**Product:** a two-wheeled balancing robot for the desk

**Who and why**
- For people who talk to an AI assistant at home or at work and want it to have a body: it stands, turns to them, moves about and shows moving eyes.
- It is sold finished. The owner only charges it and joins it to 2.4 GHz Wi-Fi.

**Volume**
- 200 a year.

**Size and mass**
- At most 175 mm wide, 100 mm deep and 145 mm high.
- At most 500 g with its cells.

**Movement**
- Drives at 0.3 m/s on a desk and turns on the spot.
- Recovers by itself from a lean of 15°.

**Power**
- 7.4 V nominal, 15 W at most.
- Two hours of use on one charge.
- Charges through USB-C from a 5 V, 1.5 A supply in at most 5 hours, while standing switched on.
- The owner can change the cells without tools.
- A USB-C port for programming.

**Handling and accidents**
- A hand pressing down on the top: 100 N.
- A hand pressing down on the upper edge of the face: 50 N.
- A sideways knock inward on a wheel, low on its rim: 30 N.
- A backward fall from upright: 130 N in all where the back lands. It may be on its cable at the time, and must not land on the plug.

**Environment**
- Dry rooms up to 35 °C.
- Static at the ports: 4 kV contact discharge to IEC 61000-4-2.

**Maker**
- A small consumer-robot firm with its own assembly bench and electronics lab. Its suppliers cover machining, sheet metal, casting, plastic moulding, 3D printing, laser cutting, circuit-board assembly, springs, rubber and surface finishing, as well as catalogue motors, wheels and fasteners.

The designer's answer:

**What keeps it upright**

The robot is an inverted pendulum, so the lean sets the motor torque. At the 500 g limit, with about 130 g in the wheels, the body weighs 0.37 kg. With its centre of mass 50 mm above the axle, gravity pulls at 15° with 0.37 × 9.81 × 0.05 × sin 15° = 0.047 N m, or 0.024 N m a wheel. That ignores the help from the wheels' acceleration, so it is on the safe side.

Small geared motors give this easily, but 1° of gear backlash is 0.6 mm of rolling on a 66 mm tyre. The robot would rock about that gap, with gear noise beside its microphone. I choose direct drive with flat gimbal motors, 32 mm across. At 0.049 N m an ampere they give 0.025 N m lasting at 0.51 A, and 0.039 N m at stall with 0.79 A. The speed of 0.3 m/s needs 87 rpm; unloaded they reach 1,240.

**Cells on top**

Two 18650 cells weigh 92 g and could lie low or high. At axle height their 77 mm holder would need the frame about 6 mm wider, which the limit allows. But moving 92 g down by 83 mm in a 0.3 kg body lowers the centre of mass from 50 to 25 mm. The time in which a lean grows, √(h/g), then drops from 71 to 51 ms. High cells give the controller more time and are easy to change, so they lie crosswise on top. Standing on end they would break the height limit.

**Motor inside the wheel**

With the motors wholly beside the tyres, the robot would be about 177 mm wide. Instead each 15 mm motor reaches into its rim, whose bore is about 45 mm, and the tyre runs 5 mm from the leg. The width becomes 157 mm.

Four hundred wheels a year do not justify a tyre mould. I buy 1:10 model-car wheels, 66 × 26 mm, with the standard 12 mm hexagon. A turned aluminium adapter joins that hexagon to the rotor.

The angle sensor sits on the driver board behind the leg and reads a magnet on the shaft's inner end. The board's two long screws pass through the leg into the motor's own base, so the print does not set the sensor's centring. No wire crosses a turning joint.

**Legs as separate pieces**

Legs in one piece with the chassis would stand only 84 mm apart, too close for a straight screwdriver to reach the board screws from inside. Printed with the chassis, deck face down, they would also bend across their layers. Each leg is therefore printed flat, fitted out on the bench, and set into the chassis' side with a 50 mm tongue and two M3 screws.

The knock acts 46 mm below the edge that backs the tongue: 30 × 46 = 1,380 N mm. On 50 × 5.5 mm that gives 5.5 MPa. The screws sit 4.5 mm above that edge, so each insert holds about 150 N, or 3 MPa on the plastic round it.

**Boards as floors**

A closed shell would need trays for its boards and add mass. Here the boards are the floors. The main deck lies on the chassis, four aluminium standoffs rise 35 mm, and the power deck carries the cells.

The cover's roof clears the cells by 0.3 mm. A hand presses it onto the steel cans, and the load goes through holder, deck and standoffs. If the deck alone carried 100 N spread over its 75 mm span, the moment would be 940 N mm. Across the 47.6 mm that notch and slot leave, that is 46 MPa: safe for FR4, but about 0.2 % strain, too much for ceramic capacitors. The stiff cells and holder take part of it; how much must be measured. Whatever their share, the power deck's ceramic capacitors are the kind with soft terminations, which bear such bending and cost a little more: a plain one could crack and short the pack.

**Falling backwards**

Without anything behind, the rear corners of chassis and main deck would hit the table. Two fins reach 26 mm behind the power deck and stop the robot on tyres and fins at 71° from upright. The floor then pushes forward and 19° up, nearly through the deck: 65 N passes 1.8 mm from the deck's middle at the bolt, which leaves 117 N mm. A fin pushing square to the deck would bend it far more. Both USB-C sockets face left, away from the landing.

**A face in front of the edge**

A round 1.28 inch panel fits the small front. Its bezel, 45.5 mm across, hangs below deck level, so chassis and main deck narrow there and clear the bracket by 0.2 to 0.3 mm. The bracket stands on two feet. A 50 N push acts 5.5 mm in front of the deck's edge, and the screws sit 5 mm behind it, so each holds about 28 N.

**Making 200 sets**

Moulds do not suit this number. Chassis, legs, cover, bezel, bracket and fins are filament-printed in PETG, each laid so that its main load follows the layers or its visible face meets the bed. The cover's hooks are the exception: they bend across the layers. Standoffs and adapters are turned from 6061-T6, because their threads and centring must last. The foam ring behind the panel is laser-cut. Boards come etched and populated.

**Wires, charge and heat**

Six supply and control wires and five encoder wires run from the main deck to each driver board, through slots and inside the hollow chassis. Each driver limits its supply to 0.65 A at most. With 0.3 A for the rest, the pack gives 1.6 A, inside its 2 A plug.

At lasting torque a motor turns about 1.8 W into heat. PETG softens when warm, so a soft pad carries the motor base's heat to a thermistor, which cuts the drive at 53 °C on the board. The robot then falls, but keeps its legs. A suppressor array guards each USB-C socket's data lines.

**Assembly and service**

On each side the inserts go in first, then the finished leg. Next come loudspeaker and antenna, main deck, standoffs and display. The power deck follows with its holder and fins, then adapters and wheels. Cells and cover come last. A wheel comes off with one M4 screw. That bares the leg's two M3 screws, and after them and its plugs the leg comes out with its motor. A fingertip pulls the rear hook back and frees the cover.

**Check against the brief**

- **Volume:** met; no piece needs a mould of its own.
- **Size:** met, 157 × 89 × 128 mm over tyres, fins and cover.
- **Mass:** not yet shown; the estimate, under 480 g, lies too near the 500 g limit. The populated boards must be weighed, and the prints lightened if the total is over.
- **Speed and turning:** met by calculation.
- **15° lean:** torque met, 0.039 N m at stall and 0.025 lasting against 0.024 a wheel; the control is to be tested.
- **15 W:** met by calculation. Even cells charged elsewhere to 8.4 V give 8.4 × (2 × 0.65 + 0.3) = 13.4 W, with room for the rest to draw more than its estimated 0.3 A. A driver limit of 0.83 A would still suit the 2 A plug and give about 13 % more stall torque, but a full pack would then reach 8.2 V × 1.96 A = 16 W.
- **Two hours:** about 3 h by calculation, from 2.34 Ah (90 % of 2.6) at 0.79 A (0.3 A, and 1.8 W for each motor); to be tested.
- **Charging:** to be tested; 4.2 h by calculation with the electronics on, and balancing adds to that. If it adds more than 0.8 h, the electronics must draw less.
- **Cells without tools:** the cover needs none; how often its hooks bear the bending across their layers is to be tested.
- **Programming port:** met by the main deck's USB-C socket, which carries data.
- **Wi-Fi, voice and eyes:** 2.4 GHz module, antenna, microphone, loudspeaker and panel are there; reception, sound and software are to be tested.
- **100 N on top:** to be tested, for the deck's strain and for the motor bearings, which take 50 N each.
- **50 N on the face:** met by calculation, about 18 MPa in the bracket, against some 45 for printed PETG along its layers.
- **30 N knock:** legs and chassis met by calculation, at 11 MPa or less, against some 30 even across the layers; rims, inserts and motor bearings to be tested.
- **Backward fall:** fins and standoffs met by calculation, at about 5 and 93 MPa (6061-T6 yields at about 240); the deck's soldered parts and the cover's hold are to be tested. No plug is hit.
- **35 °C:** to be tested; long hard driving may trip the heat cut. It leaves 18 °C above the room, so at 1.8 W a motor may warm by 10 °C a watt at most. Its real figure must be worked out, and the controller, which reads the temperature, must ease the drive before the cut.
- **Static:** to be tested.

Two weak spots remain. A forward fall lands on the front corners of chassis and main deck and then on the bezel's upper edge, and I have not sized them for that; the force must be worked out and these parts strengthened to suit before release. There is also no brake or stand, so the robot falls whenever its drives lose power. That stays open: the buyer has still to be asked whether it needs a stand.

design.py (build123d, millimetres) builds the pieces and their assembly, and ends with product, the parts list, where each made piece names the folder of its shop programs. Part 1 of 2:

FILE: design.py
"""A two-wheeled balancing robot for the desk. The axle lies along x, and the robot faces -y."""

import math

from build123d import *


ON = (Align.CENTER, Align.CENTER, Align.MIN)
UNDER = (Align.CENTER, Align.CENTER, Align.MAX)
BOARD_T = 1.6
M2_CLEAR, M25_CLEAR, M3_CLEAR, M4_CLEAR = 2.4, 2.9, 3.4, 4.5
TAPPING_CLEAR, TAPPING_PILOT, TAPPING_L = 2.6, 1.75, 6.5  # ST2.2 screws in printed plastic
LEAD_IN = 0.3

# Tyre of a bought 1:10 model-car wheel
TYRE_D, TYRE_W = 66, 26
TRACK = 131
AXLE_Z = TYRE_D / 2
CROWN_DROP, SHOULDER_R = 0.7, 3.2
TYRE_WALL, BEAD_GAP = 2.3, 17
TREAD_PITCHES, TREAD_DEPTH = 24, 0.7
RIB_W, RIB_GROOVE_W = 3.8, 0.7
GROOVE_W, CROSS_W, SIPE_W = 0.9, 0.8, 0.6
SIDE_SEAM_R, SIDE_SEAM_W = 28.8, 0.4  # the line round each sidewall
# One pitch of the tread, as (across from the middle, round the tyre)
GROOVE_OUT, GROOVE_KNEE, GROOVE_HEEL, GROOVE_END = (12.2, -4.0), (7.8, -3.2), (4.2, 2.8), (4.2, 4.6)
CROSS_GROOVE = ((10, 1.1), (4.3, 2.5))
SIPES = (((7.4, -3), (7.4, -0.9)), ((7.3, 1.8), (7.3, 3.8)))
FOAM_D, FOAM_BORE, FOAM_T = 60, 47.2, 16  # stretched over the rim

# Its rim, with the 12 hexagon of model cars
RIM_D, RIM_W, RIM_WALL = 52, 25.5, 1.5
BEAD_D, LIP_T, LIP_FLAT, LIP_DISH = 48.6, 1.2, 2.9, 0.4
RIM_DRAFT = 0.6
HEX_AF, HEX_PLAY, HEX_DEPTH = 12, 0.15, 4.6
HUB_D, HUB_WEB, HUB_RECESS_D, RIM_BLEND = 16.2, 1.6, 13.2, 0.4
SPOKE_PAIRS, SPOKE_SPLAY, SPOKE_W, SPOKE_H = 5, 26, 1.8, 3
SPOKE_RIB_W, SPOKE_RIB_H, SPOKE_RIB_BLEND = 1.1, 3, 0.3  # behind each spoke, against a knock from the side

# Chassis
CHASSIS_W, CHASSIS_TOP = 95, 67
WAIST = (17.5, 22.5)
CORNER = (34.5, 33.5)
SIDE_Y, PLAN_R = 28, 4
BEAM_H, CHEEK_H, ARCH_W, ARCH_R, CHEEK_R = 12, 17, 56, 3, 2
CHASSIS_WALL = 3
CHASSIS_ROOF = 2.4
WINDOW_X, WINDOW_W, WINDOW_L = 26.2, 18.6, 32  # for the harnesses
POST_BLOCK, POST_BORE_D, POST_SEAT = 10, 6.2, 4.5  # round the standoff screws
BACKING_T, BACKING_Z, BACKING_EDGE = 6, 54, 1.5  # the wall that each leg is screwed to
SPEAKER_Z, SPEAKER_RING_WALL, SPEAKER_LEDGE, SPEAKER_PLAY, SPEAKER_TURN = 58.1, 1.8, 1.6, 0.3, 32
FOOT_BOSS_D, FOOT_BOSS_H = 8, 6

# Legs: each carries its motor and driver board, and goes into the chassis' side as a unit
LEG_T, LEG_R, LEG_TIP_Z, LEG_EDGE = 5.5, 26.5, 13, 0.6
TONGUE_W, TONGUE_PLAY = 50, 0.15  # play at each side and shoulder
LEG_SCREW_Y, LEG_SCREW_Z = 18, 58.5  # M3, from outside
LEG_PILOT_PLAY = 0.2
LEG_RECESS_W, LEG_RECESS = 5.4, 1  # for the motor screws
LEAD_SLOT_W, LEAD_SLOT_END = 3.6, 20
LEG_SCREWS = [(x, LEG_SCREW_Z - AXLE_Z) for x in (-LEG_SCREW_Y, LEG_SCREW_Y)]

# Bought gimbal motor, along its own z from the leg's outer face
MOTOR_D, BASE_T, ROTOR_GAP = 32, 2.5, 0.4
MOTOR_L = 15
PILOT_D, PILOT_L, PILOT_BORE = 9, 1.5, 7
BASE_SHORT, BASE_LONG, BASE_THREAD_L = 16, 19, 4.5  # the usual cross of four M2.5
LEAD_TURN, LEAD_R, LEAD_HOLE_D = -30, 11.8, 2.7  # where the phase leads leave
BELL_WALL, CAP_T, CAP_PCD = 2.4, 3, 20
CAP_SCREWS, CAP_SCREW_TURN = 4, 45  # M2
SHAFT_D, SHAFT_PLAY, SHAFT_NOSE = 5, 0.06, 2
ENCODER_D, ENCODER_T, ENCODER_Z = 6, 2, -3.3  # a solid disc, 1.65 from its sensor, where it gives 85 mT
MOTOR_SCREWS = [(-BASE_SHORT / 2, 0), (BASE_SHORT / 2, 0)]
ADAPTER_D, ADAPTER_T, ADAPTER_L, ADAPTER_PILOT = 26, 3.5, 10.5, 2.5
WHEEL_Z = (TRACK - CHASSIS_W) / 2
HUB_FLOOR = MOTOR_L + ADAPTER_L - WHEEL_Z
SPOKE_Z = HUB_FLOOR + HUB_WEB

# Driver board, seen from its parts' side
DRIVER_D, DRIVER_GAP = 33, 1.2
EAR_TURNS, EAR_R, EAR_W = (135, 45), 18.5, 14.8
EAR_SOCKET_R, PHASE_SOCKET_R = 15.7, 8.5
DRIVER_BOSS_D, DRIVER_REST_D, DRIVER_REST_R = 6, 3, 14
DRIVER_SCREWS = [(0, -BASE_LONG / 2), (0, BASE_LONG / 2)]  # into the motor's own base, which centres the sensor on the shaft
PROBE_R, PROBE_TURN = 11.5, 45  # the motor's thermistor, on the board's back
GAP_PAD_D, GAP_PAD_T, GAP_PAD_ROOM = 6, 8, 6.8  # squeezed by a sixth between motor and thermistor

# Decks and standoffs
DECK_Z = CHASSIS_TOP + BOARD_T
POST_X, POST_Y = 37.5, 26.5
POST_L, POST_D, POST_WAIST_D, KNURL_L, POST_TAPER = 35, 6, 4.8, 6, 1.5
KNURLS, KNURL_DEPTH, KNURL_W, KNURL_TWIST = 16, 0.15, 0.4, 56  # diamond knurl: grooves of each hand, and their turn over its length
POST_THREAD_L, POST_DRILL_L = 7.5, 9.5
POSTS = [(sx * POST_X, sy * POST_Y) for sy in (-1, 1) for sx in (-1, 1)]
POWER_Z = DECK_Z + POST_L
HOLDER_Z = POWER_Z + BOARD_T
POWER_W, POWER_L, POWER_R = 82, 60, 3
NOTCH_TOP_W, NOTCH_W, NOTCH_Y = 53, 38, 21.2
SPARE_HOLE_D, SPARE_RING_D = 2.5, 4  # plated, by the front standoffs
SIDE_SOCKET_X, SIDE_SOCKET_Y = 43.7, 7.5
SLOT_X, SLOT_Y, SLOT_W, SLOT_L = 19, 8.5, 4, 12.5
BUTTON_X, BUTTON_Y = 28.5, -24.3
BUTTON_W, BUTTON_D, BUTTON_H, PLUNGER_W, PLUNGER_H, PLUNGER_OUT = 7, 3.5, 3.5, 3, 1.4, 1
MODULE_AT, MODULE_W, MODULE_L, MODULE_T, MODULE_H = (0, 2.6), 18, 19.2, 0.8, 3.2  # ESP32-S3-WROOM-1U
COAX_AT, COAX_D, COAX_H, COAX_PLUG_D = (6, 7.1), 2, 1.25, 3  # U.FL socket on the module
DISPLAY_SOCKET_AT, SPEAKER_SOCKET_AT = (0, -10.6), (36, 17.4)
MAIN_USB_AT, CHARGE_USB_AT = (-44.6, 19.5), (-37.6, 0)  # USB-C sockets for data and for charging: both face left, clear of any fall
USB_LEG_PITCH, USB_SLOT_L, USB_SLOT_W, USB_SLOT_DEPTH = 8.6, 9.2, 1.8, 1.4  # two slots in the chassis take the data socket's soldered legs
PIGTAIL_X, PIGTAIL_PITCH = -33, 2.5
POWER_SOCKET_AT = (29.5, 10)

# Display
POD_Z, POD_FRONT = 83.4, -31.2
BEZEL_D, BEZEL_OPENING, BEZEL_EDGE = 45.5, 33, 0.5
BEZEL_LIP, LCD_PLAY = 1.2, 0.5
LCD_D, LCD_T, LCD_TAIL_W, LCD_TAIL_R = 35.6, 1.6, 13, 20.3  # 1.28 inch round panel
PAD_D, PAD_BORE, PAD_T, PAD_SQUEEZED = 34, 24, 3, 2
BEZEL_L = BEZEL_LIP + LCD_T + PAD_SQUEEZED + BOARD_T
BRACKET_T, BRACKET_WINDOW_W, BRACKET_WINDOW_TOP, BRACKET_TOP = 2, 21, 9, 15.5
POD_SCREW_R, POD_SCREW_TURNS, POD_PILOT_L = 20.3, (20, 160, 200, 340), 5
FOOT_X, FOOT_Y, FOOT_W, FOOT_L, FOOT_T = 13.5, -17.5, 6.4, 8.8, 5.2
LCD_SOCKET_AT, FLEX_SOCKET_AT = (0, 0.75), (0, -9.5)

# Cells, holder and cover, with heights above the power deck
CELL_D, CELL_L, CELL_PITCH, CELL_Z = 18.4, 65, 19.1, 10.7  # 18650
CELL_CAP_D, CELL_GAP_D = 8, 12
BAY_D = 18.7  # takes the thickest 18650 cells
HOLDER_L, HOLDER_W, HOLDER_H, HOLDER_END_T = 77, 40, 15.2, 3.5
HOLDER_SIDE_H, HOLDER_TAB_L, HOLDER_TAB_H, HOLDER_EDGE = 8, 52.6, 13, 1
CONTACT_W, CONTACT_T, CONTACT_PRESS = 6, 0.3, 0.2
PIN_X, PIN_W, PIN_L, PIN_HOLE_D, PIN_PAD_D = 36.5, 1.4, 3, 1.8, 3
PIN_CAP_D, PIN_CAP_H = 5, 2.2  # clear resin over each pin and its pad, under the power deck
COVER_L, COVER_H, COVER_LIFT, COVER_WALL = 50, 23, 1.5, 1.8
COVER_TOP_Y, COVER_KNEE, COVER_SKIRT = 20.8, (22.4, 11.1), (24.6, 7.4)
COVER_EDGE, COVER_BLEND, COVER_HEM_R = 0.6, 3, 0.8
COVER_PLAY, KEEL_TIP_W, KEEL_W, KEEL_Z = 0.2, 2.2, 6, 15
HOOK_W, HOOK_T, HOOK_L, HOOK_TIP_T = 12, 2, 5.5, 1.5
BARB, BARB_ANGLE, BARB_LAND = 1, 70, 0.5  # under the power deck
HOOK_SLOT_W, HOOK_SLOT_L = 12.8, 3.6

# Rear tabs, which take a backward fall
TAB_X, TAB_T, TAB_TIP_Z = 31, 5, 81
TAB_REACH, TAB_TOP_Z = 26, 100.5
TAB_W, TAB_TIP_W, TAB_SWEEP, TAB_KNEE_Z, TAB_NOSE_Z, TAB_NOSE_R = 8, 7, 6, 97, 91, 6
FALL_SLANT = 19  # on tyres and noses, the floor pushes up at this angle: toward the deck's edge, so that it hardly bends the deck
TAB_LUG_L, TAB_LUG_H, TAB_SCREW_Y = 9, 9, 25

# Connectors of 1.25 pitch (Molex PicoBlade), and JST PH for the supply
PITCH, SOCKET_END, SOCKET_MOUTH, SOCKET_BACK, SOCKET_H, SOCKET_EAR = 1.25, 1.5, 2.6, 1.6, 3.4, 1.75
UPRIGHT_D, UPRIGHT_H, UPRIGHT_Y = 3.7, 4.7, -0.75
SOCKET_SLOT_W, SOCKET_SLOT_DEPTH = 0.5, 0.2  # along the roof, one over each contact
PLUG_GRIP = 0.04
NOSE_END, NOSE_H, NOSE_L, PLUG_H, PLUG_L, KEY_W, KEY_H = 0.9, 2, 3.2, 3, 1.5, 0.8, 0.35
PH_PITCH, PH_W, PH_D, PH_H, PH_MOUTH = 2, 7.9, 6, 5.5, 4.4
PH_NOSE_W, PH_NOSE_H, PH_NOSE_L, PH_PLUG_W, PH_PLUG_H, PH_PLUG_L = 4.8, 3.4, 4.8, 5.8, 4.5, 2
INLINE_AT, INLINE_TILT, INLINE_W, INLINE_H, INLINE_L = (-30.4, 0, 80.6), 22, 5.6, 7.6, 10
INLINE_GROOVE = 0.5
WIRE_D, PHASE_D, SUPPLY_D, COAX_CABLE_D, FLEX_T = 0.8, 0.7, 1.3, 1.1, 0.2
ARCH_TOPS = (81.5, 77)  # of the left and right harnesses
HARNESS_X, HARNESS_Z = 28, 58.5

# Loudspeaker and antenna
SPEAKER_D, SPEAKER_H, SPEAKER_RIM, SPEAKER_RIM_H, SPEAKER_TRAY = 28, 5, 2, 0.6, 2.6
SPEAKER_FLOOR, SPEAKER_CUP, SPEAKER_VENT, SPEAKER_SHEET = 22, 13.5, 2.2, 0.5
ANTENNA_L, ANTENNA_W, ANTENNA_T, ANTENNA_Z = 26, 7, 0.4, 59.5

# Screws: head diameter, head height, key
CAP_HEADS = {2: (3.8, 2, 1.5), 2.5: (4.5, 2.5, 2), 3: (5.5, 3, 2.5)}
HEAD_KNURLS, HEAD_KNURL_D = 30, 0.25  # straight, round the heads of the deck screws
BUTTON_HEADS = {2.5: (4.7, 1.4, 1.5), 4: (7.6, 2.2, 2.5)}
SUNK_HEAD = (6.72, 1.86, 2)  # ISO 10642 M3
TAPPING_HEAD_D, TAPPING_HEAD_H = 4.2, 1.8
WASHER_BORE, WASHER_D, WASHER_T = 4.3, 9, 0.8
TAB_WASHER_BORE, TAB_WASHER_D, TAB_WASHER_T = 2.2, 5, 0.3
NUT_AF, NUT_H, NUT_COLLAR = 4, 1.6, 0.6  # M2 lock nut
INSERT_L = 4


def polar(radius, degrees):
    return radius * math.cos(math.radians(degrees)), radius * math.sin(math.radians(degrees))


def mirrored(points):
    """A half outline and its image about the first axis."""
    return [*points, *((a, -b) for a, b in reversed(points))]


def outline(points):
    with BuildSketch() as flat:
        with BuildLine():
            Polyline(*points, close=True)
        make_face()
    return flat.sketch


def turned(points):
    """A section of (radius, z) points, to revolve about z."""
    return Plane.XZ * outline(points)


def chassis_plan():
    side = mirrored([WAIST, CORNER, (CHASSIS_W / 2, SIDE_Y)])
    with BuildSketch() as plan:
        add(outline([*side, *((-x, -y) for x, y in side)]))
        fillet(plan.vertices().filter_by(lambda v: abs(v.X) < CHASSIS_W / 2 - 1), PLAN_R)
    return plan.sketch


# Places of the sub-assemblies. The left side is the right one, turned half round.
SIDES = [Rot(0, 0, turn) * Location(Plane.YZ.offset(CHASSIS_W / 2)) * Pos(0, AXLE_Z, 0) for turn in (180, 0)]
DRIVERS = [side * Pos(0, 0, -LEG_T - DRIVER_GAP) * Rot(0, 180, 0) for side in SIDES]
POD = Pos(0, POD_FRONT, POD_Z) * Rot(0, 0, 180) * Rot(90, 0, 0)
LCD_BOARD = POD * Pos(0, 0, BEZEL_L - BOARD_T)
SPEAKER = Pos(0, 0, SPEAKER_Z) * Rot(0, 0, SPEAKER_TURN - 90) * Rot(180, 0, 0)
INLINE = Pos(INLINE_AT) * Rot(0, 90 - INLINE_TILT, 0) * Rot(0, 0, 90)

# Sockets on their boards: x, y, turn
DRIVE_SOCKETS = [(-SIDE_SOCKET_X, -SIDE_SOCKET_Y, 90), (SIDE_SOCKET_X, SIDE_SOCKET_Y, -90)]
ENCODER_SOCKETS = [(-SIDE_SOCKET_X, SIDE_SOCKET_Y, 90), (SIDE_SOCKET_X, -SIDE_SOCKET_Y, -90)]
EAR_SOCKETS = [(*polar(EAR_SOCKET_R, a), a + 90) for a in EAR_TURNS]
PHASE_SOCKET = (*polar(PHASE_SOCKET_R, 180 - LEAD_TURN), 270 - LEAD_TURN)


# Printed pieces


def make_leg():
    """In its motor's frame: the outer face on z = 0, the axle at the origin."""
    shoulder, middle = CHASSIS_TOP - CHEEK_H - TONGUE_PLAY - AXLE_Z, LEG_TIP_Z + LEG_R - AXLE_Z
    reach = math.hypot(SIDE_Y, shoulder - middle)
    x, y = polar(LEG_R, math.degrees(math.atan2(shoulder - middle, SIDE_Y) - math.acos(LEG_R / reach)))  # where the flanks meet the round
    with BuildPart() as leg:
        with BuildSketch():
            with BuildLine():
                ThreePointArc((-x, middle + y), (0, middle - LEG_R), (x, middle + y))
                Polyline((x, middle + y), (SIDE_Y, shoulder), (-SIDE_Y, shoulder), (-x, middle + y))
            make_face()
        extrude(amount=-LEG_T)
        fillet(leg.edges().group_by(Axis.Z)[0].filter_by(lambda e: e.center().Y < shoulder - 1), LEG_EDGE)
        chamfer(leg.edges().group_by(Axis.Z)[-1].filter_by(lambda e: e.center().Y < shoulder - 1), LEG_EDGE - 0.1)
        with Locations((0, shoulder, 0)):  # the tongue's end carries the chassis' roof
            Box(TONGUE_W, CHEEK_H - CHASSIS_ROOF + TONGUE_PLAY, LEG_T, align=(Align.CENTER, Align.MIN, Align.MAX))
        chamfer(leg.edges().group_by(Axis.Y)[-1].filter_by(Axis.Z), 1)
        with Locations(*LEG_SCREWS):
            CounterSinkHole(M3_CLEAR / 2, SUNK_HEAD[0] / 2, counter_sink_angle=90)
        with BuildSketch(Plane.XY.offset(-LEG_T)):  # seats of the driver board
            with Locations(*DRIVER_SCREWS):
                Circle(DRIVER_BOSS_D / 2)
            with PolarLocations(DRIVER_REST_R, 2):
                Circle(DRIVER_REST_D / 2)
        extrude(amount=-DRIVER_GAP)
        CounterSinkHole((PILOT_D + LEG_PILOT_PLAY) / 2, (PILOT_D + LEG_PILOT_PLAY) / 2 + LEAD_IN, counter_sink_angle=90)
        with Locations(*MOTOR_SCREWS, *DRIVER_SCREWS):
            Hole(M25_CLEAR / 2)
        with BuildSketch(Plane.XY.offset(-LEG_T)):
            SlotCenterToCenter(BASE_SHORT, LEG_RECESS_W)
        extrude(amount=LEG_RECESS, mode=Mode.SUBTRACT)
        with BuildSketch():  # ways for the phase leads and the gap pad
            SlotCenterPoint(polar((LEAD_R + LEAD_SLOT_END - LEAD_SLOT_W / 2) / 2, LEAD_TURN), polar(LEAD_R, LEAD_TURN), LEAD_SLOT_W)
            with Locations(polar(PROBE_R, 180 - PROBE_TURN)):
                Circle(GAP_PAD_ROOM / 2)
        extrude(amount=-LEG_T, mode=Mode.SUBTRACT)
    return leg.part


def make_chassis():
    low, roof = CHASSIS_TOP - CHEEK_H, CHASSIS_TOP - CHASSIS_ROOF
    seat_r, ledge = (SPEAKER_D + SPEAKER_PLAY) / 2, SPEAKER_Z + SPEAKER_RIM_H + SPEAKER_SHEET
    with BuildPart() as chassis:
        extrude(Pos(0, 0, low) * chassis_plan(), CHEEK_H, dir=(0, 0, 1))
        with BuildSketch(Plane.XY.offset(low)) as room:  # open below, for the harnesses
            add(chassis_plan())
            offset(amount=-CHASSIS_WALL, kind=Kind.INTERSECTION)
            Rectangle(CHASSIS_W - 2 * LEG_T, CHASSIS_W, mode=Mode.INTERSECT)
            with Locations(*((x + math.copysign(POST_BLOCK / 2, x), y + math.copysign(POST_BLOCK / 2, y)) for x, y in POSTS)):
                RectangleRounded(2 * POST_BLOCK, 2 * POST_BLOCK, POST_BLOCK / 2 - 1, mode=Mode.SUBTRACT)
        extrude(amount=roof - low, mode=Mode.SUBTRACT)
        with BuildSketch(Plane.XZ) as arch:
            half = [(ARCH_W / 2, CHASSIS_TOP - BEAM_H), (ARCH_W / 2, low), (ARCH_W / 2 + 2 * CHEEK_R, low), (ARCH_W / 2 + 2 * CHEEK_R, low - 1)]
            add(outline([*half, *((-x, z) for x, z in reversed(half))]))
            fillet(arch.vertices().group_by(Axis.Y)[-1], ARCH_R - 0.1)
            fillet(arch.vertices().filter_by(lambda v: abs(abs(v.X) - ARCH_W / 2) < 0.01 and abs(v.Y - low) < 0.01), CHEEK_R)
        extrude(amount=CHASSIS_W / 2, both=True, mode=Mode.SUBTRACT)
        with BuildSketch(Plane.XZ):  # the walls behind the legs' tongues
            back, front = CHASSIS_W / 2 - LEG_T, CHASSIS_W / 2 - LEG_T - BACKING_T
            add(outline([(back, BACKING_Z), (back, roof), (front, roof), (front, BACKING_Z + BACKING_EDGE), (front + BACKING_EDGE, BACKING_Z)]))
            mirror(about=Plane.YZ)
        extrude(amount=POST_Y, both=True)
        with Locations(*SIDES):
            with Locations((0, low - AXLE_Z, 0)):  # pockets for the tongues
                Box(TONGUE_W + 2 * TONGUE_PLAY, roof - low, LEG_T, align=(Align.CENTER, Align.MIN, Align.MAX), mode=Mode.SUBTRACT)
            with Locations(*LEG_SCREWS):  # for M3 inserts
                Cylinder(4 / 2, LEG_T + BACKING_T, align=UNDER, mode=Mode.SUBTRACT)
        # Seat of the loudspeaker, with a notch for its leads
        revolve(turned([(seat_r, SPEAKER_Z), (seat_r + SPEAKER_RING_WALL, SPEAKER_Z), (seat_r + SPEAKER_RING_WALL, roof), (seat_r - SPEAKER_LEDGE, roof), (seat_r - SPEAKER_LEDGE, ledge), (seat_r, ledge)]), Axis.Z)
        with Locations(Pos(*polar(seat_r, SPEAKER_TURN), roof) * Rot(0, 0, SPEAKER_TURN)):
            Box(4 * SPEAKER_RING_WALL, 5, roof - SPEAKER_Z, align=UNDER, mode=Mode.SUBTRACT)
        with Locations((-FOOT_X, FOOT_Y, CHASSIS_TOP), (FOOT_X, FOOT_Y, CHASSIS_TOP)):  # for the display's M2.5 inserts
            Cylinder(FOOT_BOSS_D / 2, FOOT_BOSS_H, align=UNDER)
            Cylinder(3.5 / 2, FOOT_BOSS_H, align=UNDER, mode=Mode.SUBTRACT)
        with BuildSketch(Plane.XY.offset(roof)):
            with Locations((-WINDOW_X, 0), (WINDOW_X, 0)):
                RectangleRounded(WINDOW_W, WINDOW_L, 2)
        extrude(amount=CHASSIS_ROOF, mode=Mode.SUBTRACT)
        with BuildSketch(Plane.XY.offset(CHASSIS_TOP)), Locations(MAIN_USB_AT), GridLocations(0, USB_LEG_PITCH, 1, 2):
            SlotOverall(USB_SLOT_L, USB_SLOT_W)
        extrude(amount=-USB_SLOT_DEPTH, mode=Mode.SUBTRACT)
        with Locations(*((x, y, low) for x, y in POSTS)):
            Cylinder(M3_CLEAR / 2, CHEEK_H, align=ON, mode=Mode.SUBTRACT)
            Cylinder(POST_BORE_D / 2, CHEEK_H - POST_SEAT, align=ON, mode=Mode.SUBTRACT)
    return chassis.part


def make_bezel():
    with BuildPart() as bezel:
        Cylinder(BEZEL_D / 2, BEZEL_L, align=ON)
        Cylinder(BEZEL_OPENING / 2, BEZEL_L, align=ON, mode=Mode.SUBTRACT)
        chamfer(bezel.edges().group_by(Axis.Z)[0].sort_by(SortBy.RADIUS)[-1], BEZEL_EDGE)
        with BuildSketch(Plane.XY.offset(BEZEL_LIP)):  # pocket for panel and board; the notch takes the panel's tail
            Circle((LCD_D + LCD_PLAY) / 2)
            Rectangle(LCD_TAIL_W + LCD_PLAY, LCD_TAIL_R + LCD_PLAY, align=(Align.CENTER, Align.MAX))
            Circle(LCD_TAIL_R + LCD_PLAY, mode=Mode.INTERSECT)
        extrude(amount=BEZEL_L, mode=Mode.SUBTRACT)
        with Locations(*((*polar(POD_SCREW_R, a), BEZEL_L) for a in POD_SCREW_TURNS)):
            Cylinder(TAPPING_PILOT / 2, POD_PILOT_L, align=UNDER, mode=Mode.SUBTRACT)
    return bezel.part


def make_display_bracket():
    """Closes the bezel from behind, and stands on the main deck with two feet."""
    sole = DECK_Z - POD_Z
    with BuildPart() as bracket:
        with BuildSketch() as plate:
            with Locations((0, BRACKET_WINDOW_TOP)):
                RectangleRounded(BRACKET_WINDOW_W, BRACKET_WINDOW_TOP + LCD_TAIL_R + 3, 2, align=(Align.CENTER, Align.MAX))
            Circle(LCD_TAIL_R, mode=Mode.INTERSECT)
        Cylinder(BEZEL_D / 2, BRACKET_T, align=ON)
        extrude(plate.sketch, BRACKET_T, mode=Mode.SUBTRACT)
        with Locations((0, BRACKET_TOP, 0)):  # room for the cell cover's hook
            Box(BEZEL_D, BEZEL_D, BRACKET_T, align=(Align.CENTER, Align.MIN, Align.MIN), mode=Mode.SUBTRACT)
        with Locations((-FOOT_X, sole, 0), (FOOT_X, sole, 0)):
            Box(FOOT_W, FOOT_T, BRACKET_T + FOOT_L, align=(Align.CENTER, Align.MIN, Align.MIN))
        chamfer(bracket.edges().group_by(Axis.Z)[-1].filter_by(Axis.Y), 1.5)
        with Locations(*(Pos(x, sole, FOOT_Y - POD_FRONT - BEZEL_L) * Rot(-90, 0, 0) for x in (-FOOT_X, FOOT_X))):
            Cylinder(M25_CLEAR / 2, FOOT_T, align=ON, mode=Mode.SUBTRACT)
        with Locations(*(polar(POD_SCREW_R, a) for a in POD_SCREW_TURNS)):
            Cylinder(TAPPING_CLEAR / 2, BRACKET_T, align=ON, mode=Mode.SUBTRACT)
    return bracket.part


def make_cell_cover():
    """Springs over the holder and hooks under the power deck; roof and keel keep the cells down. A fingertip behind the rear hook's tail lets it go."""
    inner, roof, wall = HOLDER_W / 2 + COVER_PLAY, CELL_Z - CELL_D / 2 + BAY_D, COVER_TOP_Y - COVER_WALL
    half = [(COVER_TOP_Y, COVER_H), COVER_KNEE, COVER_SKIRT, (COVER_SKIRT[0], COVER_LIFT), (inner, COVER_LIFT), (inner, HOLDER_TAB_H + 0.5), (wall, roof), (KEEL_W / 2, roof), (KEEL_TIP_W / 2, KEEL_Z)]
    root, back, tip, catch = NOTCH_Y + COVER_PLAY, NOTCH_Y + COVER_PLAY + HOOK_T, NOTCH_Y - BARB, -BOARD_T - COVER_PLAY / 2
    edge = catch - (root - tip) / math.tan(math.radians(BARB_ANGLE))
    with BuildPart() as cover:
        with BuildSketch(Plane.YZ) as section:
            add(outline([*half, *((-y, z) for y, z in reversed(half))]))
            fillet(section.vertices().filter_by(lambda v: abs(v.Y - COVER_SKIRT[1]) < 0.1), COVER_BLEND)  # the knee above it stays a crease
            fillet(section.vertices().group_by(Axis.Y)[0].filter_by(lambda v: abs(v.X) > inner + 1), COVER_HEM_R)
        extrude(amount=COVER_L / 2, both=True)
        chamfer(cover.edges().group_by(Axis.Z)[-1], COVER_EDGE)
        with BuildSketch(Plane.YZ):  # hooks
            add(outline([(back + 1, COVER_LIFT), (back + 1, COVER_LIFT + COVER_HEM_R), (root - 1, COVER_LIFT), (root, COVER_LIFT - 1), (root, catch), (tip, edge), (tip, edge - BARB_LAND), (back - HOOK_TIP_T, -HOOK_L), (back, -HOOK_L), (back, COVER_LIFT - 1)]))
            mirror(about=Plane.YZ)
        extrude(amount=HOOK_W / 2, both=True)
    return cover.part


def make_rear_tab():
    """A fin: its lug is bolted on the power deck, and its shank lies against the deck's rear edge."""
    knee, tip, nose, top = (z - HOLDER_Z for z in (TAB_KNEE_Z, TAB_TIP_Z, TAB_NOSE_Z, TAB_TOP_Z))
    with BuildPart() as tab:
        with BuildSketch(Plane.YZ) as side:
            add(outline([(-TAB_LUG_L, 0), (0, 0), (0, knee), (TAB_SWEEP, tip), (TAB_SWEEP + TAB_TIP_W, tip), (TAB_REACH, nose), (TAB_REACH, top), (TAB_W, top), (TAB_W, TAB_LUG_H), (-TAB_LUG_L, TAB_LUG_H)]))
            fillet(side.vertices().group_by(Axis.Y)[0], 2.5)
            fillet(side.vertices().group_by(Axis.X)[-1], TAB_NOSE_R)
            fillet(side.vertices().filter_by(lambda v: abs(v.X - TAB_W) < 0.01 and v.Y > knee), TAB_NOSE_R)
            fillet(side.vertices().filter_by(lambda v: abs(v.Y - knee) < 0.01), 15)
        extrude(amount=TAB_T / 2, both=True)
        with Locations((0, TAB_SCREW_Y - POWER_L / 2, 0)):
            Cylinder(M2_CLEAR / 2, TAB_LUG_H, align=ON, mode=Mode.SUBTRACT)
    return tab.part


# Bought wheel, and its adapter


def rim_seat():
    """The outside of the rim's barrel, from a lip's face to the bead seat, as (radius, z)."""
    return [(RIM_D / 2, RIM_W / 2), (RIM_D / 2, RIM_W / 2 - LIP_T), (BEAD_D / 2 + RIM_BLEND, RIM_W / 2 - LIP_T), (BEAD_D / 2, RIM_W / 2 - LIP_T - RIM_BLEND)]


def rim_bore(z):
    """The barrel's inner radius, which widens both ways from the spokes."""
    return BEAD_D / 2 - RIM_WALL - 0.2 + abs(z - SPOKE_Z) * math.tan(math.radians(RIM_DRAFT))


def make_rim():
    end, dish, lean = RIM_W / 2, RIM_W / 2 - LIP_DISH, math.tan(math.radians(1))
    hub_low, hub_top, spoke_top = HUB_FLOOR - HEX_DEPTH, SPOKE_Z + SPOKE_H, SPOKE_Z + SPOKE_H - 1
    roots = [(rim_bore(SPOKE_Z), SPOKE_Z), (HUB_D / 2, SPOKE_Z), (HUB_RECESS_D / 2, SPOKE_Z), (HUB_D / 2 - 0.1, spoke_top), (rim_bore(spoke_top), spoke_top)]
    with BuildSketch() as section:
        add(outline([*mirrored(rim_seat()), (RIM_D / 2 - LIP_FLAT, -end), (rim_bore(-dish), -dish), *roots[:2], (HUB_D / 2 - (SPOKE_Z - hub_low) * lean, hub_low), (M4_CLEAR / 2, hub_low),
                     (M4_CLEAR / 2, SPOKE_Z), roots[2], (HUB_RECESS_D / 2 + 0.2, hub_top), (HUB_D / 2 - 0.2, hub_top), *roots[3:], (rim_bore(dish), dish), (RIM_D / 2 - LIP_FLAT, end)]))
        fillet(section.vertices().filter_by(lambda v: any(math.dist((v.X, v.Y), root) < 0.01 for root in roots)), RIM_BLEND)
    with BuildSketch() as windows:
        Circle(rim_bore(SPOKE_Z) - RIM_BLEND - 0.05)
        Circle(HUB_D / 2 + RIM_BLEND + 0.05, mode=Mode.SUBTRACT)
        for turn in (0, SPOKE_SPLAY):
            with PolarLocations(0, SPOKE_PAIRS, turn):
                Rectangle(RIM_D / 2, SPOKE_W, align=(Align.MIN, Align.CENTER), mode=Mode.SUBTRACT)
        fillet(windows.vertices(), RIM_BLEND + 0.2)
    with BuildPart() as hexagon:
        with BuildSketch(Plane.XY.offset(HUB_FLOOR)):
            RegularPolygon((HEX_AF + HEX_PLAY) / 2, 6, major_radius=False)
        extrude(amount=-HEX_DEPTH, taper=-RIM_DRAFT)
        fillet(hexagon.edges().filter_by(lambda e: e.center().Z > hub_low + 1), RIM_BLEND)
    with BuildPart() as rib:
        with BuildSketch(Plane.YZ.offset(HUB_D / 2 - RIM_BLEND)) as blade, Locations((0, SPOKE_Z)):
            Trapezoid(SPOKE_RIB_W, SPOKE_RIB_H, 89, rotation=180, align=(Align.CENTER, Align.MIN))
            fillet(blade.vertices().group_by(Axis.Y)[0], RIM_BLEND)
        extrude(amount=(BEAD_D - RIM_WALL - HUB_D) / 2)
    with BuildPart() as rim:
        revolve(Plane.XZ * section.sketch, Axis.Z)
        extrude(windows.sketch, RIM_W / 2, mode=Mode.SUBTRACT)
        with PolarLocations(0, SPOKE_PAIRS), Locations(Rot(0, 0, 0), Rot(0, 0, SPOKE_SPLAY)):
            add(rib.part)
        fillet(rim.edges(Select.NEW), SPOKE_RIB_BLEND)
        add(hexagon.part, mode=Mode.SUBTRACT)
    return rim.part


def tyre_section(inset=0):
    """The section of the tyre's outside, down to the axis; with an inset, that of the floor of its grooves."""
    r, w, side = TYRE_D / 2 - inset, TYRE_W / 2 - inset, RIM_W / 2 - inset
    with BuildSketch() as section:
        add(outline(mirrored([(0, side), (RIM_D / 2, side), (RIM_D / 2 + 1, w), (r - CROWN_DROP, w), (r, RIB_W / 2)])))
        fillet(section.vertices().group_by(Axis.X)[-2], SHOULDER_R - inset)
    return Plane.XZ * section.sketch


def tread_pitch():
    """The grooves of one pitch on both halves of the tread, laid flat."""
    with BuildLine() as middle:
        heel = Line(GROOVE_END, GROOVE_HEEL)
        knee = TangentArc(GROOVE_HEEL, GROOVE_KNEE, tangent=heel % 1)
        TangentArc(GROOVE_KNEE, GROOVE_OUT, tangent=knee % 1)
    with BuildSketch() as half:
        add(Face(middle.wire().offset_2d(GROOVE_W / 2)))
        for (a, b), width in ((CROSS_GROOVE, CROSS_W), *((sipe, SIPE_W) for sipe in SIPES)):
            SlotCenterPoint((Vector(a) + Vector(b)) / 2, a, width)
        mirror(about=Plane.YZ)
    return half.sketch


def tyre_tread():
    """The tyre as a full disc with its tread."""
    with BuildPart() as floor:
        revolve(tyre_section(TREAD_DEPTH), Axis.Z)
    with BuildPart() as grooves:
        extrude(Plane((TYRE_D / 2 + 1, 0, 0), x_dir=(0, 0, 1), z_dir=(1, 0, 0)) * tread_pitch(), SHOULDER_R + 1, dir=(-1, 0, 0))
        add(floor.part, mode=Mode.SUBTRACT)
    with BuildPart() as tread:
        with BuildSketch(Plane.XZ):
            add(Plane.XZ.to_local_coords(tyre_section()))
            with Locations((TYRE_D / 2, -RIB_W / 2), (TYRE_D / 2, RIB_W / 2)):
                Rectangle(2 * TREAD_DEPTH, RIB_GROOVE_W, mode=Mode.SUBTRACT)
            with Locations((SIDE_SEAM_R, -TYRE_W / 2), (SIDE_SEAM_R, TYRE_W / 2)):
                Circle(SIDE_SEAM_W / 2, mode=Mode.SUBTRACT)
        revolve(axis=Axis.Z)
        with PolarLocations(0, TREAD_PITCHES):
            add(grooves.part, mode=Mode.SUBTRACT)
    return tread.part


def tyre_room():
    """What lies inside the tyre."""
    inner_r, inner_w = TYRE_D / 2 - TYRE_WALL - CROWN_DROP / 2, TYRE_W / 2 - TYRE_WALL
    with BuildPart() as room:
        with BuildSketch(Plane.XZ) as section:
            add(outline(mirrored([(0, RIM_W / 2), *rim_seat(), (BEAD_D / 2, BEAD_GAP / 2), (RIM_D / 2 + 1, inner_w), (inner_r, inner_w)])))
            fillet(section.vertices().group_by(Axis.X)[-1], 2)
        revolve(axis=Axis.Z)
    return room.part


def make_tyre():
    with BuildPart() as tyre:
        add(tyre_tread())
        add(tyre_room(), mode=Mode.SUBTRACT)
    return tyre.part


def ring(outside, bore, height):
    with BuildPart() as part:
        Cylinder(outside / 2, height, align=ON)
        Cylinder(bore / 2, height, align=ON, mode=Mode.SUBTRACT)
    return part.part


def make_foam_ring():
    return ring(FOAM_D, FOAM_BORE, FOAM_T)


def adapter_boss():
    """The round that the hexagon is cut from, with its lead-in, as (radius, z)."""
    r = HEX_AF / 2 / math.cos(math.pi / 6) + 0.2
    return [(r, ADAPTER_T), (r, ADAPTER_L - 1.5), (r - 1.5, ADAPTER_L)]


def make_wheel_adapter():
    """Centres on the shaft's nose; its hexagon is the 12 of model-car wheels, tapped M4."""
    with BuildPart() as adapter:
        revolve(turned([(SHAFT_D / 2 + LEAD_IN, 0), (ADAPTER_D / 2 - LEAD_IN, 0), (ADAPTER_D / 2, LEAD_IN), (ADAPTER_D / 2, ADAPTER_T), *adapter_boss(),
                        (2, ADAPTER_L), (2, ADAPTER_PILOT), (SHAFT_D / 2, ADAPTER_PILOT), (SHAFT_D / 2, LEAD_IN)]), Axis.Z)
        with BuildSketch(Plane.XY.offset(ADAPTER_T)):
            Circle(ADAPTER_D / 2)
            RegularPolygon(HEX_AF / 2, 6, major_radius=False, mode=Mode.SUBTRACT)
        extrude(amount=ADAPTER_L, mode=Mode.SUBTRACT)
        with PolarLocations(CAP_PCD / 2, CAP_SCREWS, CAP_SCREW_TURN):
            Cylinder(M2_CLEAR / 2, ADAPTER_T, align=ON, mode=Mode.SUBTRACT)
    return adapter.part


# Bought motor: stator, magnets and bearings are inside it


def make_motor_base():
    r, core, top = MOTOR_D / 2, MOTOR_D / 2 - BELL_WALL - ROTOR_GAP, MOTOR_L - CAP_T - 2 * ROTOR_GAP
    with BuildPart() as base:
        revolve(turned([(SHAFT_D / 2, 0), (PILOT_BORE / 2, 0), (PILOT_BORE / 2, -PILOT_L), (PILOT_D / 2 - LEAD_IN, -PILOT_L), (PILOT_D / 2, LEAD_IN - PILOT_L), (PILOT_D / 2, 0),
                        (r - LEAD_IN, 0), (r, LEAD_IN), (r, BASE_T - LEAD_IN), (r - LEAD_IN, BASE_T), (core, BASE_T), (core, top), (SHAFT_D / 2, top)]), Axis.Z)
        with Locations(*MOTOR_SCREWS, *DRIVER_SCREWS):  # M2.5
            Cylinder(2.5 / 2, BASE_THREAD_L, align=ON, mode=Mode.SUBTRACT)
        with Locations(polar(LEAD_R, LEAD_TURN)):
            Cylinder(LEAD_HOLE_D / 2, BASE_T, align=ON, mode=Mode.SUBTRACT)
    return base.part


def make_motor_rotor():
    r, bore, shaft = MOTOR_D / 2, MOTOR_D / 2 - BELL_WALL, (SHAFT_D - SHAFT_PLAY) / 2
    tail, skirt, cap, end = ENCODER_Z + ENCODER_T, BASE_T + ROTOR_GAP, MOTOR_L - CAP_T, MOTOR_L + SHAFT_NOSE
    with BuildPart() as rotor:
        revolve(turned([(0, tail), (shaft, tail), (shaft, cap), (bore, cap), (bore, skirt), (r - LEAD_IN, skirt), (r, skirt + LEAD_IN), (r, MOTOR_L - LEAD_IN), (r - LEAD_IN, MOTOR_L),
                        (shaft, MOTOR_L), (shaft, end - LEAD_IN), (shaft - LEAD_IN, end), (0, end)]), Axis.Z)
        with Locations((0, 0, cap)), PolarLocations(CAP_PCD / 2, CAP_SCREWS, CAP_SCREW_TURN):  # M2
            Cylinder(2 / 2, CAP_T, align=ON, mode=Mode.SUBTRACT)
    return rotor.part


def make_encoder_magnet():
    """Magnetised across."""
    with BuildPart() as magnet:
        Cylinder(ENCODER_D / 2, ENCODER_T, align=ON)
        chamfer(magnet.edges().filter_by(GeomType.CIRCLE), 0.2)
    return magnet.part


def make_gap_pad():
    with BuildPart() as pad:
        Cylinder(GAP_PAD_D / 2, GAP_PAD_T)
    return pad.part


# Decks and boards


def make_standoff():
    """Both ends are tapped M3."""
    r, waist, point = POST_D / 2, POST_WAIST_D / 2, POST_DRILL_L + 0.75
    end = [(0, point), (2.5 / 2, POST_DRILL_L), (2.5 / 2, POST_THREAD_L), (3 / 2, POST_THREAD_L), (3 / 2, 0), (r - LEAD_IN, 0), (r, LEAD_IN), (r, KNURL_L), (waist, KNURL_L + POST_TAPER)]
    groove = outline([(r - KNURL_DEPTH, 0), (r + KNURL_DEPTH, -KNURL_W), (r + KNURL_DEPTH, KNURL_W)]).face()
    with BuildPart() as post:
        revolve(turned([*end, (waist, POST_L / 2), (0, POST_L / 2)]), Axis.Z)
        for hand in (1, -1):
            with PolarLocations(0, KNURLS, hand * 90 / KNURLS):
                add(Solid.extrude_linear_with_rotation(groove, (0, 0, 0), (0, 0, KNURL_L + POST_TAPER / 2), hand * KNURL_TWIST), mode=Mode.SUBTRACT)
        mirror(about=Plane.XY.offset(POST_L / 2))
    return post.part


def make_main_deck():
    with BuildPart() as deck:
        with BuildSketch():
            add(chassis_plan())
            with GridLocations(2 * SLOT_X, 2 * SLOT_Y, 2, 2):  # the harnesses' plugs pass through
                RectangleRounded(SLOT_W, SLOT_L, 1, mode=Mode.SUBTRACT)
            with Locations(*POSTS):
                Circle(3.2 / 2, mode=Mode.SUBTRACT)
            with Locations((-FOOT_X, FOOT_Y), (FOOT_X, FOOT_Y)):
                Circle(2.7 / 2, mode=Mode.SUBTRACT)
        extrude(amount=BOARD_T)
    return deck.part


def make_power_deck():
    with BuildPart() as deck:
        with BuildSketch() as plan:
            half = [(NOTCH_W / 2, -NOTCH_Y), (NOTCH_TOP_W / 2, -POWER_L / 2), (POWER_W / 2, -POWER_L / 2), (POWER_W / 2, POWER_L / 2)]
            add(outline([*half, *((-x, y) for x, y in reversed(half))]))
            fillet(plan.vertices(), POWER_R)
            with Locations(*POSTS):
                Circle(3.2 / 2, mode=Mode.SUBTRACT)
            with Locations((-TAB_X, TAB_SCREW_Y), (TAB_X, TAB_SCREW_Y)):
                Circle(M2_CLEAR / 2, mode=Mode.SUBTRACT)
            with Locations((-TAB_X, -TAB_SCREW_Y), (TAB_X, -TAB_SCREW_Y)):
                Circle(SPARE_HOLE_D / 2, mode=Mode.SUBTRACT)
            with Locations((0, NOTCH_Y)):  # for the cover's rear hook; the front one takes the notch's edge
                RectangleRounded(HOOK_SLOT_W, HOOK_SLOT_L, 0.6, align=(Align.CENTER, Align.MIN), mode=Mode.SUBTRACT)
            with GridLocations(2 * PIN_X, CELL_PITCH, 2, 2):
                Circle(PIN_HOLE_D / 2, mode=Mode.SUBTRACT)
        extrude(amount=BOARD_T)
    return deck.part


def make_driver_board():
    with BuildPart() as board:
        with BuildSketch() as plan:
            Circle(DRIVER_D / 2)
            for turn in EAR_TURNS:
                Rectangle(EAR_R, EAR_W, rotation=turn, align=(Align.MIN, Align.CENTER))
            fillet(plan.vertices().filter_by(lambda v: v.Y > 1), 1)
            with Locations(*DRIVER_SCREWS):
                Circle(2.7 / 2, mode=Mode.SUBTRACT)
        extrude(amount=BOARD_T)
    return board.part


def make_display_board():
    with BuildPart() as board:
        with BuildSketch() as plan:
            Circle(LCD_D / 2)
            Rectangle(LCD_TAIL_W, LCD_D / 2 + 0.8, align=(Align.CENTER, Align.MAX))  # the tongue clocks it in the bezel
            fillet(plan.vertices().filter_by(lambda v: v.Y < -1), 0.6)
        extrude(amount=BOARD_T)
    return board.part


def make_lcd_pad():
    return ring(PAD_D, PAD_BORE, PAD_T)


# Bought units


def make_lcd():
    with BuildPart() as panel:
        with BuildSketch():
            Rectangle(LCD_TAIL_W, LCD_TAIL_R, align=(Align.CENTER, Align.MAX))
            Circle(LCD_TAIL_R, mode=Mode.INTERSECT)
            Circle(LCD_D / 2)
        extrude(amount=LCD_T)
    return panel.part


def make_cell():
    with BuildPart() as cell:
        Cylinder(CELL_D / 2, CELL_L, align=ON)
        fillet(cell.edges().filter_by(GeomType.CIRCLE), 1)
        with Locations((0, 0, CELL_L - 1)):  # the gap round the plus pole
            add(ring(CELL_GAP_D, CELL_CAP_D, 1), mode=Mode.SUBTRACT)
    return cell.part


def make_cell_contact():
    """A leaf that comes out of the holder's end wall and presses on the cell; its pin is soldered into the deck."""
    top, nose = HOLDER_H - 1, CELL_L / 2 - CONTACT_PRESS
    outside = [(PIN_X + CONTACT_T / 2, -PIN_L), (PIN_X + CONTACT_T / 2, top), (nose + 2.2, top), (nose, CELL_Z + 0.6), (nose, CELL_Z - 0.6), (nose + 1.2, CELL_Z - 5)]
    inside = [(nose + 1.2 + CONTACT_T, CELL_Z - 5), (nose + CONTACT_T, CELL_Z - 0.55), (nose + CONTACT_T, CELL_Z + 0.5), (nose + 2.35, top - CONTACT_T), (PIN_X - CONTACT_T / 2, top - CONTACT_T), (PIN_X - CONTACT_T / 2, -PIN_L)]
    with BuildPart() as contact:
        extrude(Plane.XZ * outline(outside + inside), CONTACT_W / 2, both=True)
        with Locations((PIN_X, -(CONTACT_W + PIN_W) / 2, 0.5), (PIN_X, (CONTACT_W + PIN_W) / 2, 0.5)):
            Box(1, CONTACT_W, PIN_L + 1, align=UNDER, mode=Mode.SUBTRACT)
    return contact.part

CONTACTS = [Rot(0, 0, turn) * Pos(0, y, 0) for turn in (0, 180) for y in (-CELL_PITCH / 2, CELL_PITCH / 2)]


def make_pin_cap():
    """A drop of hard resin over a contact's soldered pin, so that no plug or key under the deck can touch it."""
    r = PIN_CAP_D / 2
    with BuildPart() as cap:
        with BuildSketch(Plane.XZ):
            with BuildLine():
                TangentArc((0, -PIN_CAP_H), (r, 0), tangent=(1, 0))
                Polyline((r, 0), (0, 0), (0, -PIN_CAP_H))
            make_face()
        revolve(axis=Axis.Z)
        Box(CONTACT_T, PIN_W, PIN_L - BOARD_T, align=UNDER, mode=Mode.SUBTRACT)
    return cap.part


def make_cell_holder():
    inner = HOLDER_L - 2 * HOLDER_END_T
    with BuildPart() as holder:
        Box(HOLDER_L, HOLDER_W, HOLDER_SIDE_H, align=ON)
        Box(HOLDER_TAB_L, HOLDER_W, HOLDER_TAB_H, align=ON)
        with BuildSketch(Plane.YZ.offset(inner / 2)) as end:
            Rectangle(HOLDER_W, HOLDER_H, align=(Align.CENTER, Align.MIN))
            fillet(end.vertices().group_by(Axis.Y)[-1], 2)
        extrude(amount=HOLDER_END_T)
        fillet(holder.edges().group_by(Axis.Z)[-1].filter_by(Axis.Y), HOLDER_EDGE)
        mirror(about=Plane.YZ)
        with BuildSketch(Plane.YZ), Locations((0, CELL_Z + (BAY_D - CELL_D) / 2)), GridLocations(CELL_PITCH, 0, 2, 1):  # cradles
            Circle(BAY_D / 2)
            Rectangle(BAY_D, HOLDER_H, align=(Align.CENTER, Align.MIN))
        extrude(amount=inner / 2, both=True, mode=Mode.SUBTRACT)
        with Locations(*CONTACTS):
            add(make_cell_contact(), mode=Mode.SUBTRACT)
    return holder.part


def nose(width, height, length):
    """The keyed nose of a plug, which is also its socket's cavity: from z = 0 down."""
    with BuildPart() as part:
        Box(width, height, length, align=UNDER)
        with Locations((0, height / 2, 0)):
            Box(KEY_W, 2 * KEY_H, length, align=UNDER)
    return part.part


def row(poles):
    return (poles - 1) * PITCH


# The mouths of the sockets: a plug's z points out of them
MOUTH = Pos(0, -SOCKET_MOUTH, SOCKET_H / 2) * Rot(90, 0, 0)
UPRIGHT_MOUTH = Pos(0, UPRIGHT_Y, UPRIGHT_H)
PH_MOUTH_AT = Pos(0, -PH_MOUTH, PH_H / 2) * Rot(90, 0, 0)


def lying_socket(poles):
    width = row(poles) + 2 * SOCKET_END
    with BuildPart() as socket:
        with Locations((0, (SOCKET_BACK - SOCKET_MOUTH) / 2, 0)):
            Box(width, SOCKET_MOUTH + SOCKET_BACK, SOCKET_H, align=ON)
            Box(width + 2 * SOCKET_EAR, SOCKET_MOUTH, SOCKET_H - 1, align=ON)
        with Locations((0, SOCKET_BACK + 0.6, 0)), GridLocations(PITCH, 0, poles, 1):  # solder tails
            Box(0.3, 1.2, 0.3, align=ON)
        with Locations((0, SOCKET_BACK, SOCKET_H)), GridLocations(PITCH, 0, poles, 1):
            Box(SOCKET_SLOT_W, SOCKET_MOUTH, SOCKET_SLOT_DEPTH, align=(Align.CENTER, Align.MAX, Align.MAX), mode=Mode.SUBTRACT)
        with Locations(MOUTH):
            add(nose(row(poles) + 2 * NOSE_END, NOSE_H, NOSE_L), mode=Mode.SUBTRACT)
    return socket.part


def plug(poles):
    with BuildPart() as part:
        add(nose(row(poles) + 2 * NOSE_END + PLUG_GRIP, NOSE_H, NOSE_L))
        chamfer(part.edges().group_by(Axis.Z)[0].group_by(Axis.Y)[0], LEAD_IN)
        Box(row(poles) + 2 * SOCKET_END, PLUG_H, PLUG_L, align=ON)
    return part.part


def make_drive_socket():
    return lying_socket(6)


def make_encoder_socket():
    return lying_socket(5)


def make_phase_socket():
    return lying_socket(3)


def make_speaker_socket():
    return lying_socket(2)


def make_display_socket():
    width = row(8) + 2 * SOCKET_END
    with BuildPart() as socket:
        with Locations((0, UPRIGHT_Y, 0)):
            Box(width, UPRIGHT_D, UPRIGHT_H, align=ON)
            Box(width + 2 * SOCKET_EAR, UPRIGHT_D - 1, UPRIGHT_H / 2, align=ON)
        with Locations(UPRIGHT_MOUTH):
            add(nose(row(8) + 2 * NOSE_END, NOSE_H, NOSE_L), mode=Mode.SUBTRACT)
    return socket.part


def make_drive_plug():
    return plug(6)


def make_encoder_plug():
    return plug(5)


def make_phase_plug():
    return plug(3)


def make_speaker_plug():
    return plug(2)


def make_display_plug():
    return plug(8)


def make_power_socket():
    with BuildPart() as socket:
        with Locations((0, PH_D / 2 - PH_MOUTH, 0)):
            Box(PH_W, PH_D, PH_H, align=ON)
        with Locations((0, PH_D - PH_MOUTH + 1.3, 0)), GridLocations(PH_PITCH, 0, 2, 1):
            Box(0.5, 2.6, 0.5, align=ON)
        with Locations(PH_MOUTH_AT):
            add(nose(PH_NOSE_W, PH_NOSE_H, PH_NOSE_L), mode=Mode.SUBTRACT)
    return socket.part


def make_power_plug():
    with BuildPart() as part:
        add(nose(PH_NOSE_W + PLUG_GRIP, PH_NOSE_H, PH_NOSE_L))
        chamfer(part.edges().group_by(Axis.Z)[0].group_by(Axis.Y)[0], LEAD_IN)
        Box(PH_PLUG_W, PH_PLUG_H, PH_PLUG_L, align=ON)
    return part.part


def make_inline_connector():
    """Socket and plug of the supply lead, mated."""
    with BuildPart() as pair:
        Box(INLINE_W, INLINE_H, INLINE_L, align=ON)
        Box(INLINE_W - 1, INLINE_H - 1.6, 1.6 * INLINE_L, align=ON)
        chamfer(pair.edges().filter_by(Axis.Z), LEAD_IN)
        with GridLocations(0, INLINE_H, 1, 2):  # grooves between the two poles
            Box(INLINE_GROOVE, 2 * INLINE_GROOVE, INLINE_L, align=ON, mode=Mode.SUBTRACT)
    return pair.part


def make_button_frame():
    with BuildPart() as frame:
        Box(BUTTON_W, BUTTON_D, BUTTON_H, align=ON)
        chamfer(frame.edges().group_by(Axis.Z)[-1].filter_by(Axis.Y), LEAD_IN)
        with Locations(*(Pos(x, -BUTTON_D / 2, BUTTON_H / 2) * Rot(90, 0, 0) for x in (-2.6, 2.6))):  # staked studs
            Cylinder(0.55, 0.3, align=ON)
        with Locations((0, -BUTTON_D / 2, BUTTON_H / 2)):
            Box(PLUNGER_W, 2 * PLUNGER_OUT, PLUNGER_H, mode=Mode.SUBTRACT)
    return frame.part


def make_button_plunger():
    with BuildPart() as plunger:
        with Locations((0, -BUTTON_D / 2, BUTTON_H / 2)):
            Box(PLUNGER_W, 2 * PLUNGER_OUT, PLUNGER_H)
        fillet(plunger.edges().group_by(Axis.Y)[0], 0.2)
    return plunger.part


def make_controller_module():
    with BuildPart() as module:
        Box(MODULE_W, MODULE_L, MODULE_H, align=ON)
        with BuildSketch(Plane.XY.offset(MODULE_T)):  # the shield leaves a rim and the antenna socket free
            Rectangle(MODULE_W, MODULE_L)
            Rectangle(MODULE_W - 2.2, MODULE_L - 1.6, mode=Mode.SUBTRACT)
            with Locations(COAX_AT):
                Rectangle(2 * COAX_PLUG_D, 2 * COAX_PLUG_D)
        extrude(amount=MODULE_H, mode=Mode.SUBTRACT)
        with Locations((*COAX_AT, MODULE_T)):
            Cylinder(COAX_D / 2, COAX_H, align=ON)
    return module.part


def make_antenna_plug():
    with BuildPart() as part:
        Cylinder(COAX_PLUG_D / 2, 2 * COAX_H, align=ON)
        with Locations((0, COAX_PLUG_D / 2, 1.2 * COAX_H)):
            Box(1.6, COAX_PLUG_D, 0.8 * COAX_H + 0.3)
        Cylinder((COAX_D - PLUG_GRIP) / 2, COAX_H, align=ON, mode=Mode.SUBTRACT)
    return part.part


def make_antenna():
    with BuildPart() as foil:
        with BuildSketch():
            RectangleRounded(ANTENNA_L, ANTENNA_W, 1)
        extrude(amount=ANTENNA_T)
        with Locations((2 - ANTENNA_L / 2, 0, 0)):  # where the lead is soldered on
            Box(3, 2, ANTENNA_T + 1.3, align=ON)
    return foil.part


def make_speaker_basket():
    a, b, g = SPEAKER_D / 2 - SPEAKER_RIM - 0.8, SPEAKER_FLOOR / 2, -SPEAKER_RIM_H
    back = -SPEAKER_TRAY - SPEAKER_SHEET
    with BuildPart() as basket:
        revolve(turned([(0, -SPEAKER_TRAY), (b, -SPEAKER_TRAY), (a, g), (SPEAKER_D / 2, g), (SPEAKER_D / 2, g - SPEAKER_SHEET), (a + SPEAKER_SHEET, g - SPEAKER_SHEET), (b + 0.4, back), (0, back)]), Axis.Z)
        with PolarLocations((SPEAKER_CUP + SPEAKER_FLOOR) / 4, 6):
            Cylinder(SPEAKER_VENT / 2, 2 * SPEAKER_H, mode=Mode.SUBTRACT)
        with Locations((0, 0, -SPEAKER_H)):  # the magnet in its cup
            Cylinder(SPEAKER_CUP / 2, SPEAKER_H - SPEAKER_TRAY, align=ON)
        fillet(basket.edges().group_by(Axis.Z)[0], 0.5)
        with Locations((0, -(SPEAKER_FLOOR + SPEAKER_CUP) / 4, back)):  # terminals
            Box(5, 3, 1.4, align=UNDER)
    return basket.part


def make_speaker_cone():
    a, g, dome, low = SPEAKER_D / 2 - SPEAKER_RIM, -SPEAKER_RIM_H, 0.36 * SPEAKER_CUP, 0.6 - SPEAKER_TRAY
    skin = [(a, g), (a - 0.8, g), (a - 1.8, g + 0.2), (a - 2.8, g), (dome, low), (dome / 2, low + 0.9), (0, low + 1.2)]
    with BuildPart() as cone:
        revolve(turned([*skin, *((r, z + 0.25) for r, z in reversed(skin))]), Axis.Z)
        with Locations((0, 0, g)):  # gasket
            add(ring(SPEAKER_D, 2 * a - 0.2, SPEAKER_RIM_H))
    return cone.part


# Standard parts


def shank(d, length):
    return [(0, -length), (0.38 * d, -length), (d / 2, 0.12 * d - length), (d / 2, 0)]


def cap_screw(d, length):
    head_d, head_h, key = CAP_HEADS[d]
    with BuildPart() as screw:
        revolve(turned([*shank(d, length), (head_d / 2, 0), (head_d / 2, 0.9 * head_h), (0.455 * head_d, head_h), (0, head_h)]), Axis.Z)
        with BuildSketch(Plane.XY.offset(head_h)):
            RegularPolygon(key / 2, 6, major_radius=False)
        extrude(amount=-0.55 * head_h, mode=Mode.SUBTRACT)
    return screw.part


def button_screw(d, length):
    head_d, head_h, key = BUTTON_HEADS[d]
    with BuildPart() as screw:
        with BuildSketch(Plane.XZ):
            with BuildLine():
                Polyline((0.22 * head_d, head_h), (0, head_h), *shank(d, length), (head_d / 2, 0), (head_d / 2, 0.15 * head_h))
                RadiusArc((head_d / 2, 0.15 * head_h), (0.22 * head_d, head_h), -0.6 * head_d)
            make_face()
        revolve(axis=Axis.Z)
        with BuildSketch(Plane.XY.offset(head_h)):
            RegularPolygon(key / 2, 6, major_radius=False)
        extrude(amount=-0.6 * head_h, mode=Mode.SUBTRACT)
    return screw.part


def make_deck_screw():
    head_d, head_h, _ = CAP_HEADS[3]
    with BuildPart() as screw:
        add(cap_screw(3, 8))
        with Locations((0, 0, LEAD_IN)), PolarLocations(head_d / 2, HEAD_KNURLS):
            Cylinder(HEAD_KNURL_D / 2, head_h, align=ON, mode=Mode.SUBTRACT)
    return screw.part


def make_standoff_screw():
    return cap_screw(3, 12)


def make_foot_screw():
    return cap_screw(2.5, 10)


def make_driver_screw():
    return button_screw(2.5, 12)


def make_adapter_screw():
    return cap_screw(2, 6)


def make_tab_screw():
    return cap_screw(2, 14)


def make_motor_screw():
    return button_screw(2.5, 8)


def make_wheel_screw():
    return button_screw(4, 10)


def make_leg_screw():
    head_d, head_h, key = SUNK_HEAD
    with BuildPart() as screw:
        revolve(turned([*shank(3, 10)[:-1], (3 / 2, -head_h), (head_d / 2, 0), (0, 0)]), Axis.Z)
        with BuildSketch():
            RegularPolygon(key / 2, 6, major_radius=False)
        extrude(amount=-0.6 * head_h, mode=Mode.SUBTRACT)
    return screw.part


def make_bezel_screw():
    r, h = TAPPING_HEAD_D / 2, TAPPING_HEAD_H
    with BuildPart() as screw:
        revolve(turned([(0, -TAPPING_L), (0.2, -TAPPING_L), (1.1, 1.8 - TAPPING_L), (1.1, 0), (r, 0), (r, 0.6 * h), (0.65 * r, h), (0, h)]), Axis.Z)
        with Locations((0, 0, h)):
            for turn in (0, 90):
                Box(2.2, 0.5, 1, rotation=(0, 0, turn), align=UNDER, mode=Mode.SUBTRACT)
    return screw.part


def insert(d):
    with BuildPart() as part:
        Cylinder((d + 1) / 2, INSERT_L, align=UNDER)
        Cylinder(d / 2, INSERT_L, align=UNDER, mode=Mode.SUBTRACT)
    return part.part


def make_leg_insert():
    return insert(3)


def make_foot_insert():
    return insert(2.5)


def make_wheel_washer():
    return ring(WASHER_D, WASHER_BORE, WASHER_T)


def make_tab_washer():
    return ring(TAB_WASHER_D, TAB_WASHER_BORE, TAB_WASHER_T)


def make_tab_nut():
    with BuildPart() as nut:
        with BuildSketch():
            RegularPolygon(NUT_AF / 2, 6, major_radius=False)
        extrude(amount=NUT_H)
        with Locations((0, 0, NUT_H)):  # the collar holds the nylon ring
            Cone(0.475 * NUT_AF, 0.4 * NUT_AF, NUT_COLLAR, align=ON)
        Cylinder(2 / 2, NUT_H + NUT_COLLAR, align=ON, mode=Mode.SUBTRACT)
    return nut.part


# Wiring


def seated(board, x, y, turn=0):
    """The place of a part on a board's upper side."""
    return board * Pos(x, y, BOARD_T) * Rot(0, 0, turn)
